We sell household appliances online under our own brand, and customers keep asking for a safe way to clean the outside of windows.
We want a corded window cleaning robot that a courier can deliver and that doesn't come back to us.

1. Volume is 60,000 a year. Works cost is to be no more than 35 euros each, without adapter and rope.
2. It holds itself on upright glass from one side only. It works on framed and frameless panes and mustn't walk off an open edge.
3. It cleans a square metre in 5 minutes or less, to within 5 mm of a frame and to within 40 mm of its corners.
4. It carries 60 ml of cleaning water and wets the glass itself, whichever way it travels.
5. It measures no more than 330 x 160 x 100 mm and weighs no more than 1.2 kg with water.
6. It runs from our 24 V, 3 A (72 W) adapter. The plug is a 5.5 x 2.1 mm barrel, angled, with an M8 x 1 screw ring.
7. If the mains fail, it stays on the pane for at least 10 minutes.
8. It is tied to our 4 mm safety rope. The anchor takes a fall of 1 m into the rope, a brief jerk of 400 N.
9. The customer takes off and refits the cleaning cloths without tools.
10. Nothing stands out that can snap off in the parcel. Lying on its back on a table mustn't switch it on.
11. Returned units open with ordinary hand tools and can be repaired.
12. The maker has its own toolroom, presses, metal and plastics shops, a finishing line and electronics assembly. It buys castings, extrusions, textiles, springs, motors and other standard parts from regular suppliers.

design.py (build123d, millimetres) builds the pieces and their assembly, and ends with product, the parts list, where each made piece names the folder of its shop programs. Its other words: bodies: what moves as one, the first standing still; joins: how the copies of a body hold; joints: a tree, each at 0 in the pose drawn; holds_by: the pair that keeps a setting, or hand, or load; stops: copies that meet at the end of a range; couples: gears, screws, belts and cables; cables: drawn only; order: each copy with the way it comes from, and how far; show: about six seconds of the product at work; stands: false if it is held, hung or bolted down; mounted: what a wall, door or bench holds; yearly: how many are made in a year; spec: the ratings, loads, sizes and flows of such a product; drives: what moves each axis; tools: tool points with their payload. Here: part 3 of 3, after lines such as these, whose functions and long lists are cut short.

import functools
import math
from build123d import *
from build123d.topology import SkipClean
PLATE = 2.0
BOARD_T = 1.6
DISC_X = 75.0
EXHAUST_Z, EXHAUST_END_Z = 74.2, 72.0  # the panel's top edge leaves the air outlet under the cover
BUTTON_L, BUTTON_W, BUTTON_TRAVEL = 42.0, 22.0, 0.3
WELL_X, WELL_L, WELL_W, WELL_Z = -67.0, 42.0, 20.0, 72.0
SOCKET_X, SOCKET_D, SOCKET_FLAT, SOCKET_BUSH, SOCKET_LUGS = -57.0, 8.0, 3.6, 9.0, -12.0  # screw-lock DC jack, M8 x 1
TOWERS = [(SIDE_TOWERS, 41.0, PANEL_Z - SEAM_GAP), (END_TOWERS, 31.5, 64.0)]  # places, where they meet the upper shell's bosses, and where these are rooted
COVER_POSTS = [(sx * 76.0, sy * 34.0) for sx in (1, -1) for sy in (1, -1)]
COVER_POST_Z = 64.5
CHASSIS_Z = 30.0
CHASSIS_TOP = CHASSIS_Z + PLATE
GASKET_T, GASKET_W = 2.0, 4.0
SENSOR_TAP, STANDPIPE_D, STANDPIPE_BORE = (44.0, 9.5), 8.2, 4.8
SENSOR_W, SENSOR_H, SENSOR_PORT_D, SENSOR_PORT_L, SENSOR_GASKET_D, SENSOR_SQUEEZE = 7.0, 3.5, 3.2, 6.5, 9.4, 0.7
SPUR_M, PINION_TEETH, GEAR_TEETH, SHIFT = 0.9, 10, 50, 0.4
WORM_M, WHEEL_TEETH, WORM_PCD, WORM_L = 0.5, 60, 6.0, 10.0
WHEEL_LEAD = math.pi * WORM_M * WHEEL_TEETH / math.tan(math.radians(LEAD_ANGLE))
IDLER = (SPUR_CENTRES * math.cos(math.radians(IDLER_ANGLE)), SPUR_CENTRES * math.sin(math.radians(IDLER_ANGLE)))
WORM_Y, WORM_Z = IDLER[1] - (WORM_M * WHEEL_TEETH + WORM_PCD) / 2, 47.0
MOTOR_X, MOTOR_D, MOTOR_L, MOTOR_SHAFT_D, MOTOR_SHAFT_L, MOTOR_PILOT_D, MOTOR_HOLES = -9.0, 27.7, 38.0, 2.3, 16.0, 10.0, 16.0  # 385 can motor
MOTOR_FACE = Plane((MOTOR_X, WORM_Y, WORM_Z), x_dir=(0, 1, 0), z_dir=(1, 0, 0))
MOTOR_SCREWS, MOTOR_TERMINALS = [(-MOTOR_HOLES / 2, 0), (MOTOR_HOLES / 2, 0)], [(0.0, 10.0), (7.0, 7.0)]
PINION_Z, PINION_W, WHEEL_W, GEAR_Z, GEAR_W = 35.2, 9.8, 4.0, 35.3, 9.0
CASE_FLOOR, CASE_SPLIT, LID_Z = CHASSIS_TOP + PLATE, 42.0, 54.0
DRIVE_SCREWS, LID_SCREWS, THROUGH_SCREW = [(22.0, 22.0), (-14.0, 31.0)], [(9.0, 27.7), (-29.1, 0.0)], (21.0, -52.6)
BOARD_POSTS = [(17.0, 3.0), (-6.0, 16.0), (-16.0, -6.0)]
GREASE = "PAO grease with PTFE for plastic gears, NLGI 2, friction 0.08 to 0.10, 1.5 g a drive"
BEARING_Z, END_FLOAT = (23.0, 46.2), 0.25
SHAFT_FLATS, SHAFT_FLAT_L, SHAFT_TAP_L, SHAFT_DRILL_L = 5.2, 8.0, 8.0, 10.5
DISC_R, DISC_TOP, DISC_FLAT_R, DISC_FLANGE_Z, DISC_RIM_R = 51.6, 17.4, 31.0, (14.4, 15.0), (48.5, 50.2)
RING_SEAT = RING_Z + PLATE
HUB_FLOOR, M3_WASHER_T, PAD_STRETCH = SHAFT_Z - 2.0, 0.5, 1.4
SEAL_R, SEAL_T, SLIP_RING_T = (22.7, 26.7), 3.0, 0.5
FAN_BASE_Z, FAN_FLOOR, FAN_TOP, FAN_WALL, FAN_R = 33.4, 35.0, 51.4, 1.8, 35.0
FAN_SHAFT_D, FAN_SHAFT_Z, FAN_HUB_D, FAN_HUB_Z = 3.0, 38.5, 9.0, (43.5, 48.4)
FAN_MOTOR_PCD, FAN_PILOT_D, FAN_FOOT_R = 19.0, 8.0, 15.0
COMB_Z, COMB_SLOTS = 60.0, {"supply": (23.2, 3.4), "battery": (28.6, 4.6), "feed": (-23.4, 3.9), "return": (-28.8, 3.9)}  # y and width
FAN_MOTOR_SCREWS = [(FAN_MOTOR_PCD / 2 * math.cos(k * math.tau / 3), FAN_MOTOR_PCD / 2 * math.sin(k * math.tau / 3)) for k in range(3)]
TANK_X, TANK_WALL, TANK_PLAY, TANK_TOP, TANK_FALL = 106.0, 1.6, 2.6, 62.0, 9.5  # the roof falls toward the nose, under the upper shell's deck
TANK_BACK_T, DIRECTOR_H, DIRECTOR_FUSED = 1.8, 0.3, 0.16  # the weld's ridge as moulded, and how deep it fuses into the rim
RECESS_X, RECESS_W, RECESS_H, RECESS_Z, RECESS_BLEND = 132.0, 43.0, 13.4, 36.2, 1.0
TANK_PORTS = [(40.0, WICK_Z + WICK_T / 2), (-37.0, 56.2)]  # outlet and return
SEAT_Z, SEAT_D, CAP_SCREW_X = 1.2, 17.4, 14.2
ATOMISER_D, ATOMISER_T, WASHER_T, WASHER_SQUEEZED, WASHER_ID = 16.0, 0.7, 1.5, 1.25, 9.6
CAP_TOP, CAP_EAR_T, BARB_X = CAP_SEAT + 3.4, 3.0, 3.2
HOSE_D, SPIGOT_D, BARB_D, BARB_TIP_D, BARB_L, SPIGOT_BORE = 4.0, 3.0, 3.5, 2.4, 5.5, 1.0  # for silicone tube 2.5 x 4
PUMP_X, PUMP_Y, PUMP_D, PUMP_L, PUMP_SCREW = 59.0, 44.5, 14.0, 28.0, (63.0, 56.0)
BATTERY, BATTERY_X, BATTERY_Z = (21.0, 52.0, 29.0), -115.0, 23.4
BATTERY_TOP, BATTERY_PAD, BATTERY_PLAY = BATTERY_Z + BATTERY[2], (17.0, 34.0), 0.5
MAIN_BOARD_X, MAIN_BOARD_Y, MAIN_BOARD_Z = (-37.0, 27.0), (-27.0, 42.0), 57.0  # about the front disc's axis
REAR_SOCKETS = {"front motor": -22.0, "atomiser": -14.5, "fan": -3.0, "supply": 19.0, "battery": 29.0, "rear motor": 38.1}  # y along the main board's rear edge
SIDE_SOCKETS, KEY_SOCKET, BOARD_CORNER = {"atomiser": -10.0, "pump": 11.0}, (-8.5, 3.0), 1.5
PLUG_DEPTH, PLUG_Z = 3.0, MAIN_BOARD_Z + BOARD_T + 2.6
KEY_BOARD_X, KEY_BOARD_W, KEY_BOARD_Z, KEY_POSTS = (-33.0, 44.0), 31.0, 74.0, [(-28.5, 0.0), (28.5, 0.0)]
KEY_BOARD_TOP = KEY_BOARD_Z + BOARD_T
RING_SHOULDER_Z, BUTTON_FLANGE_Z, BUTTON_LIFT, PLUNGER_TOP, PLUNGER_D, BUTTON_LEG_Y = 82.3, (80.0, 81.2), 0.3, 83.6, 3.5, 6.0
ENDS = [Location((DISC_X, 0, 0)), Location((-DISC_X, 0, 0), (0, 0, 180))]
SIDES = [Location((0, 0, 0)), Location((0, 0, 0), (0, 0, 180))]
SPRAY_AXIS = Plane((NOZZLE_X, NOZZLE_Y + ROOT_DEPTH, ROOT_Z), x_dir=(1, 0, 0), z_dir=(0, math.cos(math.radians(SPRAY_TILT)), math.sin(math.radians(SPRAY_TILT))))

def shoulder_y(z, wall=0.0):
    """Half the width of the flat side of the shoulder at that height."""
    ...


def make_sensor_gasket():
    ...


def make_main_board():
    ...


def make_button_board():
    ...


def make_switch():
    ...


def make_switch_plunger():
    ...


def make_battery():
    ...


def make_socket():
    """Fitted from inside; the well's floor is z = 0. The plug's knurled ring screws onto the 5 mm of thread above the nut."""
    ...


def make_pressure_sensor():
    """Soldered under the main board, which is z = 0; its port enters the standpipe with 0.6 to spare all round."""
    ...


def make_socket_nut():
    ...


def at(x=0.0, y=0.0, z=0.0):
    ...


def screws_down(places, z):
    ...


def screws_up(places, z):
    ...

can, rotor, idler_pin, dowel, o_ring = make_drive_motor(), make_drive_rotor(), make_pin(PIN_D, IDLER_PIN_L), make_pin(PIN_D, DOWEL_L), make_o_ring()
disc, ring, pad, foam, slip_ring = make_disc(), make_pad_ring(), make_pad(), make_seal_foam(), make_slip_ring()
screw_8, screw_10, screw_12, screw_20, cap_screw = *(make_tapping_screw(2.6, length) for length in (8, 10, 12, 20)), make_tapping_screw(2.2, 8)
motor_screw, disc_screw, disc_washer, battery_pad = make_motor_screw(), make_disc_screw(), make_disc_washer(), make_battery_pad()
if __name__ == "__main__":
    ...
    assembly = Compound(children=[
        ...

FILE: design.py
        *[end * at(z=CHASSIS_TOP - 1) * o_ring for end in ENDS],  # O-ring
        *[end * place * screw_8 for end in ENDS for place in screws_down(LID_SCREWS, CASE_SPLIT + PLATE)],  # Lid screw
        *[end * place * screw_10 for end in ENDS for place in screws_down(DRIVE_SCREWS, CASE_FLOOR)],  # Drive screw
        *[end * at(*THROUGH_SCREW, CASE_SPLIT + PLATE) * screw_20 for end in ENDS],  # Through screw
        *[end * at(z=DISC_TOP + SLIP_RING_T) * foam for end in ENDS],  # Seal foam
        *[end * at(z=DISC_TOP) * slip_ring for end in ENDS],  # Slip ring
        *[end * disc for end in ENDS],  # Disc
        *[end * at(z=HUB_FLOOR - M3_WASHER_T) * disc_washer for end in ENDS],  # Disc washer
        *[end * place * disc_screw for end in ENDS for place in screws_up([(0, 0)], HUB_FLOOR - M3_WASHER_T)],  # Disc screw
        *[end * ring for end in ENDS],  # Pad ring
        *[end * pad for end in ENDS],  # Pad
        at(BATTERY_X, 0, BATTERY_Z) * make_battery(),  # Battery-1
        *[at(BATTERY_X, 0, z) * battery_pad for z in (BATTERY_Z - GASKET_T, BATTERY_TOP)],  # Battery pad
        at(DISC_X, 0, MAIN_BOARD_Z) * make_main_board(),  # Main board-1
        at(*SENSOR_TAP, MAIN_BOARD_Z) * make_pressure_sensor(),  # Pressure sensor-1
        at(*SENSOR_TAP, MAIN_BOARD_Z - SENSOR_H - GASKET_T) * make_sensor_gasket(),  # Sensor gasket-1
        *[ENDS[0] * place * screw_8 for place in screws_down(BOARD_POSTS, MAIN_BOARD_Z + BOARD_T)],  # Main board screw
        at(z=KEY_BOARD_Z) * make_button_board(),  # Button board-1
        *[place * screw_8 for place in screws_up(KEY_POSTS, KEY_BOARD_Z)],  # Button board screw
        at(z=KEY_BOARD_TOP) * make_switch(),  # Switch-1
        at(z=KEY_BOARD_TOP) * make_switch_plunger(),  # Switch plunger-1
        at(SOCKET_X, 0, WELL_Z) * make_socket(),  # Power socket-1
        at(SOCKET_X, 0, WELL_Z) * make_socket_nut(),  # Socket nut-1
        *[place * screw_8 for place in screws_up(COVER_POSTS, COVER_POST_Z - PLATE)],  # Cover screw
        *[place * screw_10 for places, top, _ in TOWERS for place in screws_up(places, top - PLATE)],  # Shell screw
    ])


# ---------------------------------------------------------------- the product
UP, DOWN = [0, 0, 1], [0, 0, -1]
WHITE, GREY, BLACK = "#dedddb plastic", "#63615f plastic", "black plastic"
BEND = 3.2  # a cable's radius of bend, in diameters
DRIVES = (("front", 1, 1), ("rear", 2, -1))  # name, copy number, the way it faces along x


def made(name, material, finish, **more):
    return {name: {"folder": name.lower().replace(" ", "_"), "material": material, "finish": finish, **more}}


def copies(name, first, last):
    return [f"{name}-{k}" for k in range(first, last + 1)]


def put(names, way, travel=30, **more):
    return {"put": names.split(", ") if isinstance(names, str) else names, "from": list(way), "travel": travel, **more}


def tapped(d, pitch, places, z0, z1):
    return [{"male": False, "d": d, "pitch": pitch, "from": [x, y, z0], "to": [x, y, z1]} for x, y in places]


def drive_steps(n, s):
    lower, upper = 2 * n - 1, 2 * n
    return [
        {"group": f"motor {n}", "steps": [
            {"put": [f"Drive motor-{n}", f"Drive rotor-{n}"]}, put(f"Worm-{n}", (s, 0, 0)), put(f"Worm bearing outer ring-{n}, Worm bearing inner ring-{n}", (s, 0, 0))]},
        {"group": f"shaft {n}", "steps": [
            {"put": [f"Output shaft-{n}"]}, put(f"Output gear-{n}", UP), *(put(f"Bearing outer ring-{k}, Bearing inner ring-{k}", way) for k, way in ((upper, UP), (lower, DOWN)))]},
        {"group": f"drive {n}", "steps": [
            {"put": [f"Gear case-{n}"]},
            put(f"Idler pin-{n}, Dowel-{n}", UP),
            put(f"@motor {n}", (-s, 0, 0), 45),
            put(copies("Motor screw", lower, upper), (s, 0, 0), 10),
            put(f"@shaft {n}", UP, 50),
            {"put": [f"Worm wheel-{n}"], "path": [[0, 0, WHEEL_W + 0.5], [0, 0, 25]], "lead": round(WHEEL_LEAD), "at": [s * (DISC_X + IDLER[0]), s * IDLER[1], WORM_Z]},
            put(f"Gear lid-{n}", UP, before=f"grease both meshes and the idler pin: {GREASE}"),
            put(copies("Lid screw", lower, upper), UP),
            put(f"O-ring-{n}", DOWN)]},
    ]


def nozzle_steps(n, s):
    way = (0, s * SPRAY_AXIS.z_dir.Y, SPRAY_AXIS.z_dir.Z)
    return {"group": f"nozzle {n}", "steps": [
        {"put": [f"Nozzle-{n}"]}, put(f"Atomiser washer-{2 * n - 1}", way), put(f"Atomiser-{n}", way), put(f"Atomiser washer-{2 * n}", way),
        put(f"Nozzle cap-{n}", way), put(copies("Cap screw", 2 * n - 1, 2 * n), way)]}


def course(radius, start, way, end):
    """Points and directions along a way that is bent to that radius at each corner. An end is (point, outward direction, straight length)."""
    (a, out_a, run_a), (b, out_b, run_b) = ((Vector(p), Vector(out).normalized(), run) for p, out, run in (start, end))
    corners, through = [a, a + out_a * run_a, *map(Vector, way), b + out_b * run_b, b], [(a, out_a)]
    for before, corner, after in zip(corners, corners[1:], corners[2:]):
        u, v = (corner - before).normalized(), (after - corner).normalized()
        half = math.radians(u.get_angle(v)) / 2
        reach, bulge = radius * math.tan(half), radius * (1 / math.cos(half) - 1)
        if half > 0.3:
            through += [(corner - u * reach, u), (corner + (v - u).normalized() * bulge, (u + v).normalized()), (corner + v * reach, v)]
        else:
            through += [(corner, (u + v).normalized())] if half < 0.05 else [(corner - u * reach, u), (corner + v * reach, v)]
    return through + [(b, -out_b)]


def cable(d, finish, through):
    return {"d": d, "finish": finish, "through": [["body", [round(c, 2) for c in p], [round(c, 3) for c in u]] for p, u in through]}


def lead(d, finish, start, way, end):
    return cable(d, finish, course(BEND * d, start, way, end))


def loom(d, colours, start, way, end):
    """Wires that lie flat, side by side."""
    middle, side, sides = (len(colours) - 1) / 2, Vector(0, 1, 0), []
    through = course((BEND + middle) * d, start, way, end)
    for _, u in through:
        side = Vector(-u.Y, u.X).normalized() if abs(u.Z) < 0.99 else side
        sides.append(side)
    return [cable(d, colour, [(p + side * ((k - middle) * d), u) for (p, u), side in zip(through, sides)]) for k, colour in enumerate(colours)]


def comb(name, x):
    """A point in line with a slot of the fan housing's combs."""
    return x, COMB_SLOTS[name][0], COMB_Z


def on(place, point, outward, run):
    """A lead's end, given in the coordinates of a placed piece."""
    frame = Plane(place)
    return frame.from_local_coords(point), frame.from_local_coords(Vector(outward)) - frame.origin, run

def rear_socket(name, run, aside=0.0):
    return on(ENDS[0], (MAIN_BOARD_X[0] + PLUG_DEPTH, REAR_SOCKETS[name] + aside, PLUG_Z), (-1, 0, 0), PLUG_DEPTH + run)


def side_socket(name, run, aside):
    return on(ENDS[0], (SIDE_SOCKETS[name] + aside, MAIN_BOARD_Y[1] - PLUG_DEPTH, PLUG_Z), (0, 1, 0), PLUG_DEPTH + run)


def terminal(drive, k, run):
    return on(ENDS[drive] * MOTOR_FACE.location, (*MOTOR_TERMINALS[k], -MOTOR_L - 3), DOWN, run)


def cap_spigot(side, k, run):
    return on(SIDES[side] * SPRAY_AXIS.location, (k * BARB_X, 0, CAP_TOP + BARB_L), UP, run)


def tank_spigot(k, run):
    return (TANK_X - TANK_BACK_T - BARB_L, *TANK_PORTS[k]), (-1, 0, 0), run


def pump_spigot(s, run):
    return (PUMP_X + s * (PUMP_L / 2 + BARB_L), PUMP_Y, CHASSIS_Z), (s, 0, 0), run


def atomiser_tail(side, run, aside):
    return on(SIDES[side] * SPRAY_AXIS.location, (aside, ATOMISER_D / 2, SEAT_Z + WASHER_SQUEEZED + 0.1), (0, 1, 0), run)


SILICONE, RED_WIRE, BLACK_WIRE, SIGNAL_WIRE = "clear silicone tube", "#b5281e plastic", "black plastic", "#d8b832 plastic"
BODY_PIECES = {  # by the number of copies
    1: "Lower shell, Upper shell, Top cover, Light ring, Tank, Tank back, Wick, Tank vent, Filler plug, Pump, Pump clamp, Pump screw, Chamber gasket, Chamber cover, "
       "Rope pin, Fan gasket, Fan base, Fan housing, Fan stator, Battery, Main board, Pressure sensor, Sensor gasket, Button board, Switch, Power socket, Socket nut",
    2: "Grip panel, Nozzle, Nozzle cap, Atomiser, Gear case, Gear lid, Drive motor, Worm bearing outer ring, Idler pin, Dowel, Through screw, O-ring, Seal foam, Slip ring, Battery pad, Button board screw",
    3: "Fan motor screw, Main board screw",
    4: "Atomiser washer, Cap screw, Fan screw, Motor screw, Lid screw, Drive screw, Bearing outer ring, Cover screw",
    6: "Chamber screw, Shell screw",
}
SHOULDER_LEAN = shoulder_y(0) - shoulder_y(1)
FAN_MOTOR = "brushless outrunner motor 2210 with speed-regulating board, 24 V 48 W 24000 rpm, holds its speed down to 13 V"
DRIVE_MOTOR = "DC motor RS-385 24 V 6 W 6000 rpm, knurled shaft 2.3 x 16"
SWITCH = "tact switch 6 x 6 x 8 SMD 12 V 50 mA, 3 N"

product = {
    "name": "Twin-pad window cleaning robot",
    "yearly": 60000,
    "pieces": {
        **made("Lower shell", "ABS", GREY),
        **made("Upper shell", "ABS", WHITE),
        **made("Top cover", "ABS", WHITE),
        **made("Grip panel", "ABS", WHITE),
        **made("Light ring", "PC", "#2a2c36 plastic"),
        **made("Button", "ABS", WHITE),
        **made("Tank", "PC", "#0c1c33 plastic"),
        **made("Tank back", "PC", "#0c1c33 plastic"),
        **made("Wick", "felt", "white fabric"),
        **made("Filler plug", "silicone", "#c4c4c6 plastic"),
        **made("Nozzle", "ABS", WHITE),
        **made("Nozzle cap", "ABS", WHITE),
        **made("Atomiser washer", "silicone", "#c4c4c6 plastic"),
        **made("Pump clamp", "ABS", BLACK),
        **made("Chamber gasket", "foam", BLACK),
        **made("Chamber cover", "PA6-GF30", BLACK),
        **made("Sensor gasket", "foam", BLACK),
        **made("Fan gasket", "foam", BLACK),
        **made("Fan base", "ABS", BLACK),
        **made("Fan housing", "PA6-GF30", BLACK),
        **made("Impeller", "PA6-GF30", "#9aa0a6 plastic"),
        **made("Impeller shroud", "PA6-GF30", "#9aa0a6 plastic"),
        **made("Gear case", "PA6-GF30", BLACK),
        **made("Gear lid", "PA6-GF30", BLACK),
        **made("Worm", "brass C360", "brass"),
        **made("Worm wheel", "acetal (POM)", "white plastic"),
        **made("Output gear", "PA6-GF30", "#e6dfc8 plastic"),
        **made("Output shaft", "stainless steel 303", "stainless steel", threads=tapped(3, 0.5, [(0, 0)], 0, SHAFT_TAP_L)),
        **made("Seal foam", "foam", BLACK),
        **made("Slip ring", "PET", "white plastic"),
        **made("Disc", "acetal (POM)", GREY),
        **made("Pad ring", "ABS", GREY),
        **made("Battery pad", "foam", BLACK),
        **made("Main board", "FR4", "green"),
        **made("Button board", "FR4", "green"),
        "Pad": {"bought": "washable microfibre bonnet pad 145 mm with elastic hem", "material": "fabric", "finish": "#bdbcb8 fabric", "grams": 16},
        "Atomiser": {"bought": "ultrasonic mesh atomiser disc 16 mm 110 kHz 1.5 W", "material": "stainless steel 316", "finish": "#b5aea4 plastic", "grams": 1},
        "Tank vent": {"bought": "vent patch 8 mm, ePTFE membrane on a self-adhesive polyester backing", "material": "PET", "finish": "white plastic", "grams": 0.1},
        "Pump": {"bought": "in-line solenoid dosing pump 24 V 3 W", "finish": BLACK, "grams": 16},
        "Fan stator": {"bought": FAN_MOTOR, "finish": "aluminium", "grams": 44, "threads": tapped(2.5, 0.45, FAN_MOTOR_SCREWS, 0, 4.6)},
        "Fan rotor": {"bought": FAN_MOTOR, "finish": "blackened steel", "grams": 24,
                      "threads": [{"male": True, "d": 3, "pitch": 0.5, "from": [0, 0, FAN_SHAFT_Z - FAN_TOP], "to": [0, 0, FAN_HUB_Z[0] + 1 - FAN_TOP]}]},
        "Drive motor": {"bought": DRIVE_MOTOR, "finish": "zinc steel", "grams": 70, "threads": tapped(2.5, 0.45, MOTOR_SCREWS, 0, -4.5)},
        "Drive rotor": {"bought": DRIVE_MOTOR, "finish": "steel", "grams": 2},
        "Battery": {"bought": "lithium polymer pack 4S 14.8 V 500 mAh with balancing protection board and thermistor", "finish": "#2f6fbd plastic", "grams": 55},
        "Switch": {"bought": SWITCH, "finish": BLACK, "grams": 0.3},
        "Switch plunger": {"bought": SWITCH, "finish": BLACK, "grams": 0.1},
        "Pressure sensor": {"bought": "gauge pressure sensor XGZP6859D, -5 to 0 kPa, 3.3 V", "finish": BLACK, "grams": 0.5},
        "Power socket": {"bought": "screw-lock DC jack 5.5 x 2.1, 24 V 5 A, bush M8 x 1", "finish": "nickel", "grams": 5,
                         "threads": [{"male": True, "d": SOCKET_D, "pitch": 1, "from": [0, 0, -1], "to": [0, 0, SOCKET_BUSH]}]},
        "Socket nut": {"bought": "ISO4035 M8x1"},
        "Bearing outer ring": {"bought": "BEARING 688"},  # with contact seals (2RS): they also close the vacuum chamber
        "Bearing inner ring": {"bought": "BEARING 688"},
        "O-ring": {"bought": "ORING 20x1.5", "material": "rubber NBR"},
        "Worm bearing outer ring": {"bought": "BEARING 683"},
        "Worm bearing inner ring": {"bought": "BEARING 683"},
        "Idler pin": {"bought": "ISO2338 3x22"},
        "Dowel": {"bought": "ISO2338 3x14"},
        "Rope pin": {"bought": "ISO2338 4x12", "material": "stainless steel 304"},
        **{name: {"bought": "TAPPING 2.6x8"} for name in ("Chamber screw", "Pump screw", "Lid screw", "Main board screw", "Button board screw", "Cover screw")},
        **{name: {"bought": "TAPPING 2.6x10"} for name in ("Drive screw", "Shell screw")},
        "Fan screw": {"bought": "TAPPING 2.6x12"},
        "Through screw": {"bought": "TAPPING 2.6x20"},
        "Cap screw": {"bought": "TAPPING 2.2x8"},
        **{name: {"bought": "ISO7045 M2.5x5"} for name in ("Motor screw", "Fan motor screw")},  # with a locking patch
        "Impeller nut": {"bought": "ISO10511 M3"},
        "Disc screw": {"bought": "ISO7380 M3x8", "material": "stainless steel 304"},  # with a locking patch
        "Disc washer": {"bought": "DIN137 M3", "material": "stainless spring steel 301"},
    },
    "bodies": {
        **{f"{name} disc": [f"{piece}-{n}" for piece in ("Pad", "Pad ring", "Disc", "Disc washer", "Disc screw", "Output shaft", "Output gear")] + copies("Bearing inner ring", 2 * n - 1, 2 * n) for name, n, _ in DRIVES[::-1]},
        "body": [copy for count, names in BODY_PIECES.items() for name in names.split(", ") for copy in copies(name, 1, count)],
        **{f"{name} idler": [f"Worm wheel-{n}"] for name, n, _ in DRIVES},
        **{f"{name} worm": [f"Drive rotor-{n}", f"Worm-{n}", f"Worm bearing inner ring-{n}"] for name, n, _ in DRIVES},
        "fan": ["Fan rotor-1", "Impeller-1", "Impeller shroud-1", "Impeller nut-1"],
        "button": ["Button-1", "Switch plunger-1"],
    },
    "joins": [
        ["Tank back-1", "Tank-1", "weld"], ["Filler plug-1", "Tank-1", "press"], ["Tank vent-1", "Tank back-1", "glue"],
        ["Impeller shroud-1", "Impeller-1", "weld"], ["Impeller-1", "Fan rotor-1", "press"],
        ["Switch-1", "Button board-1", "solder"], ["Pressure sensor-1", "Main board-1", "solder"], ["Sensor gasket-1", "Pressure sensor-1", "glue"],
        ["Button-1", "Switch plunger-1", "rests"],  # loose on the plunger; the light ring, not its weight, keeps it there
        ["Battery pad-1", "Battery-1", "glue"], ["Battery pad-2", "Battery-1", "glue"],
        ["Chamber gasket-1", "Chamber cover-1", "glue"], ["Fan gasket-1", "Fan base-1", "glue"],
        *[join for _, n, _ in DRIVES for join in (
            [f"Worm-{n}", f"Drive rotor-{n}", "press"], [f"Worm bearing inner ring-{n}", f"Worm-{n}", "press"],
            [f"Idler pin-{n}", f"Gear case-{n}", "press"], [f"Dowel-{n}", f"Gear case-{n}", "press"],
            *[[ring, f"Output shaft-{n}", "press"] for ring in copies("Bearing inner ring", 2 * n - 1, 2 * n)],
            [f"Seal foam-{n}", "Lower shell-1", "glue"], [f"Slip ring-{n}", f"Seal foam-{n}", "glue"], [f"Pad ring-{n}", f"Disc-{n}", "snap"],
            [f"Pad-{n}", f"Pad ring-{n}", "press"])],  # the pad's elastic hem is stretched over the ring
    ],
    "joints": [
        {"name": "rear disc", "type": "hinge", "on": "rear disc", "moves": "body", "at": [-DISC_X, 0, BEARING_Z[0] + 2], "axis": DOWN},
        {"name": "front disc", "type": "hinge", "on": "body", "moves": "front disc", "at": [DISC_X, 0, BEARING_Z[0] + 2], "axis": UP},
        *[joint for name, _, s in DRIVES for joint in (
            {"name": f"{name} idler", "type": "hinge", "on": "body", "moves": f"{name} idler", "at": [s * (DISC_X + IDLER[0]), s * IDLER[1], WORM_Z], "axis": UP},
            {"name": f"{name} worm", "type": "hinge", "on": "body", "moves": f"{name} worm", "at": [s * (DISC_X + MOTOR_X), s * WORM_Y, WORM_Z], "axis": [s, 0, 0]})],
        {"name": "fan", "type": "hinge", "on": "body", "moves": "fan", "at": [0, 0, FAN_TOP + 5], "axis": UP},
        {"name": "button", "type": "slide", "on": "body", "moves": "button", "at": [0, 0, BUTTON_FLANGE_Z[1]], "axis": DOWN, "range": [0, BUTTON_TRAVEL], "holds_by": ["Switch plunger-1", "Switch-1"]},  # it keeps no setting: the switch's own spring returns it
    ],
    "stops": [{"joint": "button", "at": BUTTON_TRAVEL, "between": ["Switch plunger-1", "Switch-1"]}],  # the stop at 0 is inside the switch
    "couples": [couple for name, n, _ in DRIVES for couple in (
        {"follows": f"{name} idler", "drive": f"{name} disc", "ratio": -GEAR_TEETH / PINION_TEETH, "between": [f"Worm wheel-{n}", f"Output gear-{n}"]},
        {"follows": f"{name} worm", "drive": f"{name} idler", "ratio": -WHEEL_TEETH, "between": [f"Worm-{n}", f"Worm wheel-{n}"]})],
    # Discs: 10 mN m at 6000 rpm, 13.5 at the drivers' current limit, through 300 to 1 at 42% (greased worm 45%, spur stage 96%, bearings 98%).
    # On an upright pane a step takes 1.0 N m with the seal's drag.
    # Fan: 48 W at 24000 rpm, direct; it takes 34 W to hold 2600 Pa.
    "drives": [
        *[{"joint": f"{name} disc", "by": [f"Drive motor-{n}", f"Drive rotor-{n}"], "rated": 1.25, "peak": 1.7, "speed": 120} for name, n, _ in DRIVES],
        {"joint": "fan", "by": ["Fan stator-1", "Fan rotor-1"], "rated": 0.015, "peak": 0.02, "speed": 144000},
    ],
    # Rails: +24V, 3 A, from the adapter by the power socket, J1 and fuse F1. VBAT, 14.8 V, 3 A, from the battery by J2 and fuse F2.
    # U7, a charger for four lithium cells, gives 0.24 A up to 16.8 V, and stops by itself when they are full, too hot or too cold.
    # VBUS, the higher of the two by D1 and D2, feeds every load through the power switch Q4, which U10 latches; switched off, the battery gives under 50 uA.
    # +3V3, 0.1 A, from U6, feeds the controller, the sensors and the button board.
    # Fan, 2 A (2.4 A on the battery): its own board, by J3 (supply, speed, tacho). Disc motors, 0.49 A at most: U2 by J4 and U3 by J5, whose shunts sense a frame.
    # Once the fan takes more than 34 W, the controller keeps both disc motors to 10 W together, so that the adapter's 72 W suffice.
    # Atomisers, one at a time: the halves of U4, by J6 and J7. Pump, 0.13 A: Q1 by J8. Gyroscope U8 and pressure sensor U9 are on the main board; U9 sits on the chamber's standpipe.
    # Button, lamps and remote receiver: J9. A press switches on, or cuts both disc drivers; one of 6 s opens Q4, whatever the controller does. The worms hold without brakes.
    "cables": [
        *loom(1.5, [BLACK_WIRE, SIGNAL_WIRE, RED_WIRE], ((BATTERY_X + 2, 21, BATTERY_TOP), (0.3, 0, 1), 6.5), [(-85, 27, 58.5), comb("battery", -15), comb("battery", 15)], rear_socket("battery", 8)),
        *loom(1.5, [SIGNAL_WIRE, SIGNAL_WIRE, BLACK_WIRE, RED_WIRE], ((FAN_FOOT_R, 0, FAN_TOP + 2.8), (1, 0, 0), 5), [], rear_socket("fan", 6)),
        lead(1.3, RED_WIRE, terminal(0, 0, 6), [], rear_socket("front motor", 18, 1)),
        lead(1.3, BLACK_WIRE, terminal(0, 1, 6.5), [], rear_socket("front motor", 14, -1)),
        lead(1.3, RED_WIRE, terminal(1, 0, 5), [(-4, 43, 60)], rear_socket("rear motor", 11, 1)),
        lead(1.3, BLACK_WIRE, terminal(1, 1, 5), [(-8, 37, 60)], rear_socket("rear motor", 11, -1)),
        *[wire for k, colour in ((0.6, RED_WIRE), (-0.6, BLACK_WIRE)) for wire in (
            lead(1.0, colour, atomiser_tail(0, 7 - k, k), [(2 - k, -43, 32 + k), (9 - k, -38, 67 + k), (19 - k, -19 + k, 69 + k)], rear_socket("atomiser", 9, k)),
            lead(1.0, colour, atomiser_tail(1, 5.5 + k, k), [(38 + k, 39, 35 - k), (44 + k, 47, 47 - k), (56, 49 - k, 60 - k / 2)], side_socket("atomiser", 6 - k, -k)),
            lead(1.1, colour, ((PUMP_X + 12 + k, PUMP_Y, CHASSIS_Z + PUMP_D / 2), UP, 6), [(85 + 2 * k, 48, 52 - k)], side_socket("pump", 6, k)))],
        # each loom from the cover has a loop, 150 mm of free length in all, so that the top lies on its back beside the base while they are plugged
        *loom(1.7, [RED_WIRE, BLACK_WIRE], ((SOCKET_X - 1.25, 0, WELL_Z + SOCKET_LUGS), (-1, 0, 0), 44), [(-102, 17, 61), comb("supply", -25), comb("supply", -5), comb("supply", 15)], rear_socket("supply", 7)),
        *loom(1.0, [RED_WIRE, BLACK_WIRE, *4 * [SIGNAL_WIRE]], ((KEY_BOARD_X[1] - 2, 0, KEY_BOARD_TOP + 2.1), (1, 0, 0), 16), [(58, -21, 74), (97, -21, 68), (97, 20, 67.5), (82, 20, 68), (82, 3, 69)],
              on(ENDS[0], (*KEY_SOCKET, MAIN_BOARD_Z + BOARD_T + 4), UP, 6.4)),
        # Water: the pump draws it through the wick and drives it round, past both atomisers and back.
        # The hoses are pushed over their barbs on the bench; tank, pump and nozzles then go in, and the hoses into the combs.
        lead(HOSE_D, SILICONE, tank_spigot(0, 4), [], pump_spigot(1, 4)),
        lead(HOSE_D, SILICONE, pump_spigot(-1, 3.6), [(22, 49.5, 25.5), (-9, 44, 26), (-9, 40, 57)], cap_spigot(1, 1, 19.5)),
        lead(HOSE_D, SILICONE, cap_spigot(1, -1, 14), [(33, -22, 53.5), comb("feed", 5), comb("feed", -8)], cap_spigot(0, -1, 21)),
        lead(HOSE_D, SILICONE, cap_spigot(0, 1, 14.4), [comb("return", -6), comb("return", 6), (22, -29.5, 66), (46, -29.5, 62), (68, -30.5, 57.5)], tank_spigot(1, 4)),
    ],
    "order": [
        {"put": ["Lower shell-1"]},
        put("Rope pin-1", UP),
        {"group": "chamber cover", "steps": [{"put": ["Chamber cover-1"]}, put("Chamber gasket-1", DOWN)]},
        put("@chamber cover", UP),
        put(copies("Chamber screw", 1, 6), UP),
        {"group": "impeller", "steps": [{"put": ["Impeller-1"]}, put("Impeller shroud-1", DOWN)]},
        {"group": "fan", "steps": [
            {"put": ["Fan housing-1"]}, put("Fan stator-1, Fan rotor-1", UP), put(copies("Fan motor screw", 1, 3), DOWN),
            put("@impeller", DOWN), put("Impeller nut-1", DOWN, then="balance in two planes to G6.3")]},
        {"group": "fan base", "steps": [{"put": ["Fan base-1"]}, put("Fan gasket-1", DOWN)]},
        put("@fan base", UP),
        put("@fan", UP),
        put(copies("Fan screw", 1, 4), UP),
        *[step for _, n, s in DRIVES for step in (*drive_steps(n, s), put(f"@drive {n}", UP, 40), put([*copies("Drive screw", 2 * n - 1, 2 * n), f"Through screw-{n}"], UP))],
        *[step for _, n, s in DRIVES for step in (nozzle_steps(n, s), put(f"@nozzle {n}", UP, 40))],
        {"group": "tank", "steps": [{"put": ["Tank-1"]}, put("Wick-1", (-1, 0, 0)), put("Tank back-1", (-1, 0, 0)), put("Tank vent-1", (-1, 0, 0)), put("Filler plug-1", (1, 0, 0))]},
        put("@tank", UP, 50),
        put("Pump-1", UP),
        put("Pump clamp-1", UP),
        put("Pump screw-1", UP),
        {"group": "battery", "steps": [{"put": ["Battery-1"]}, put("Battery pad-1", DOWN), put("Battery pad-2", UP)]},
        put("@battery", UP, 40),
        {"group": "main board", "steps": [{"put": ["Main board-1"]}, put("Pressure sensor-1", DOWN), put("Sensor gasket-1", DOWN)]},
        put("@main board", UP),
        put(copies("Main board screw", 1, 3), UP),
        {"group": "button board", "steps": [{"put": ["Button board-1"]}, put("Switch-1, Switch plunger-1", UP), put("Button-1", UP), put("Light ring-1", UP)]},
        {"group": "cover", "steps": [
            {"put": ["Top cover-1"]}, put("@button board", DOWN), put(copies("Button board screw", 1, 2), DOWN), put("Power socket-1", DOWN), put("Socket nut-1", UP)]},
        {"group": "top", "steps": [
            {"put": ["Upper shell-1"]}, put("Grip panel-1", (0, SHOULDER_LEAN, 1)), put("Grip panel-2", (0, -SHOULDER_LEAN, 1)),
            put("@cover", UP), put(copies("Cover screw", 1, 4), DOWN)]},
        put("@top", UP, 60),
        put(copies("Shell screw", 1, 6), DOWN),
        put(copies("Seal foam", 1, 2), DOWN),
        put(copies("Slip ring", 1, 2), DOWN),
        put(copies("Disc", 1, 2), DOWN),
        put(copies("Disc washer", 1, 2), DOWN),
        put(copies("Disc screw", 1, 2), DOWN),
        *[step for _, n, _ in DRIVES for step in ({"group": f"pad {n}", "steps": [{"put": [f"Pad ring-{n}"]}, put(f"Pad-{n}", DOWN)]}, put(f"@pad {n}", DOWN))],
    ],
    "show": [
        {"move": {"button": BUTTON_TRAVEL}, "seconds": 0.3},
        {"move": {"button": 0, "fan": 720}, "seconds": 0.5},
        {"move": {"rear disc": 30, "front disc": 90, "fan": 2160}, "seconds": 1.2},
        {"move": {"rear disc": -30, "front disc": -45, "fan": 4320}, "seconds": 1.8},
        {"move": {"rear disc": 30, "front disc": 90, "fan": 6480}, "seconds": 1.8},
        {"move": {"rear disc": 0, "front disc": 0, "fan": 7920}, "seconds": 1.2},
    ],
    "stands": False, "mounted": copies("Pad", 1, 2),  # nothing is bolted: the vacuum holds both pads on the pane, where they slide
    "tools": [{"on": "Tank-1", "at": [TANK_X + 10, 0, RECESS_Z], "payload_kg": 0.06}],  # the water is the only payload
    "spec": {
        "size": [295, None, 85], "grams": 1020, "volts": 24, "watts": 72,
        "flows": [{"of": "air", "in": [s * DISC_X, 25, RING_SEAT], "out": [0, s * 47, EXHAUST_Z + 1], "bore": 2} for _, _, s in DRIVES],  # the outlet is a long slot, of which this is the width
        # the drives' peak torque; a pad's suction, when the robot is pulled off the pane; the brief jerk of a fall of 1 m into the rope
        "loads": [*({"joint": f"{name} disc", "newton_metres": 1.7} for name, _, _ in DRIVES), *({"on": f"Disc-{n}", "newtons": 26, "way": DOWN} for _, n, _ in DRIVES),
                  {"on": "Rope pin-1", "newtons": 400, "way": [0, 1, 0]}],
    },
}
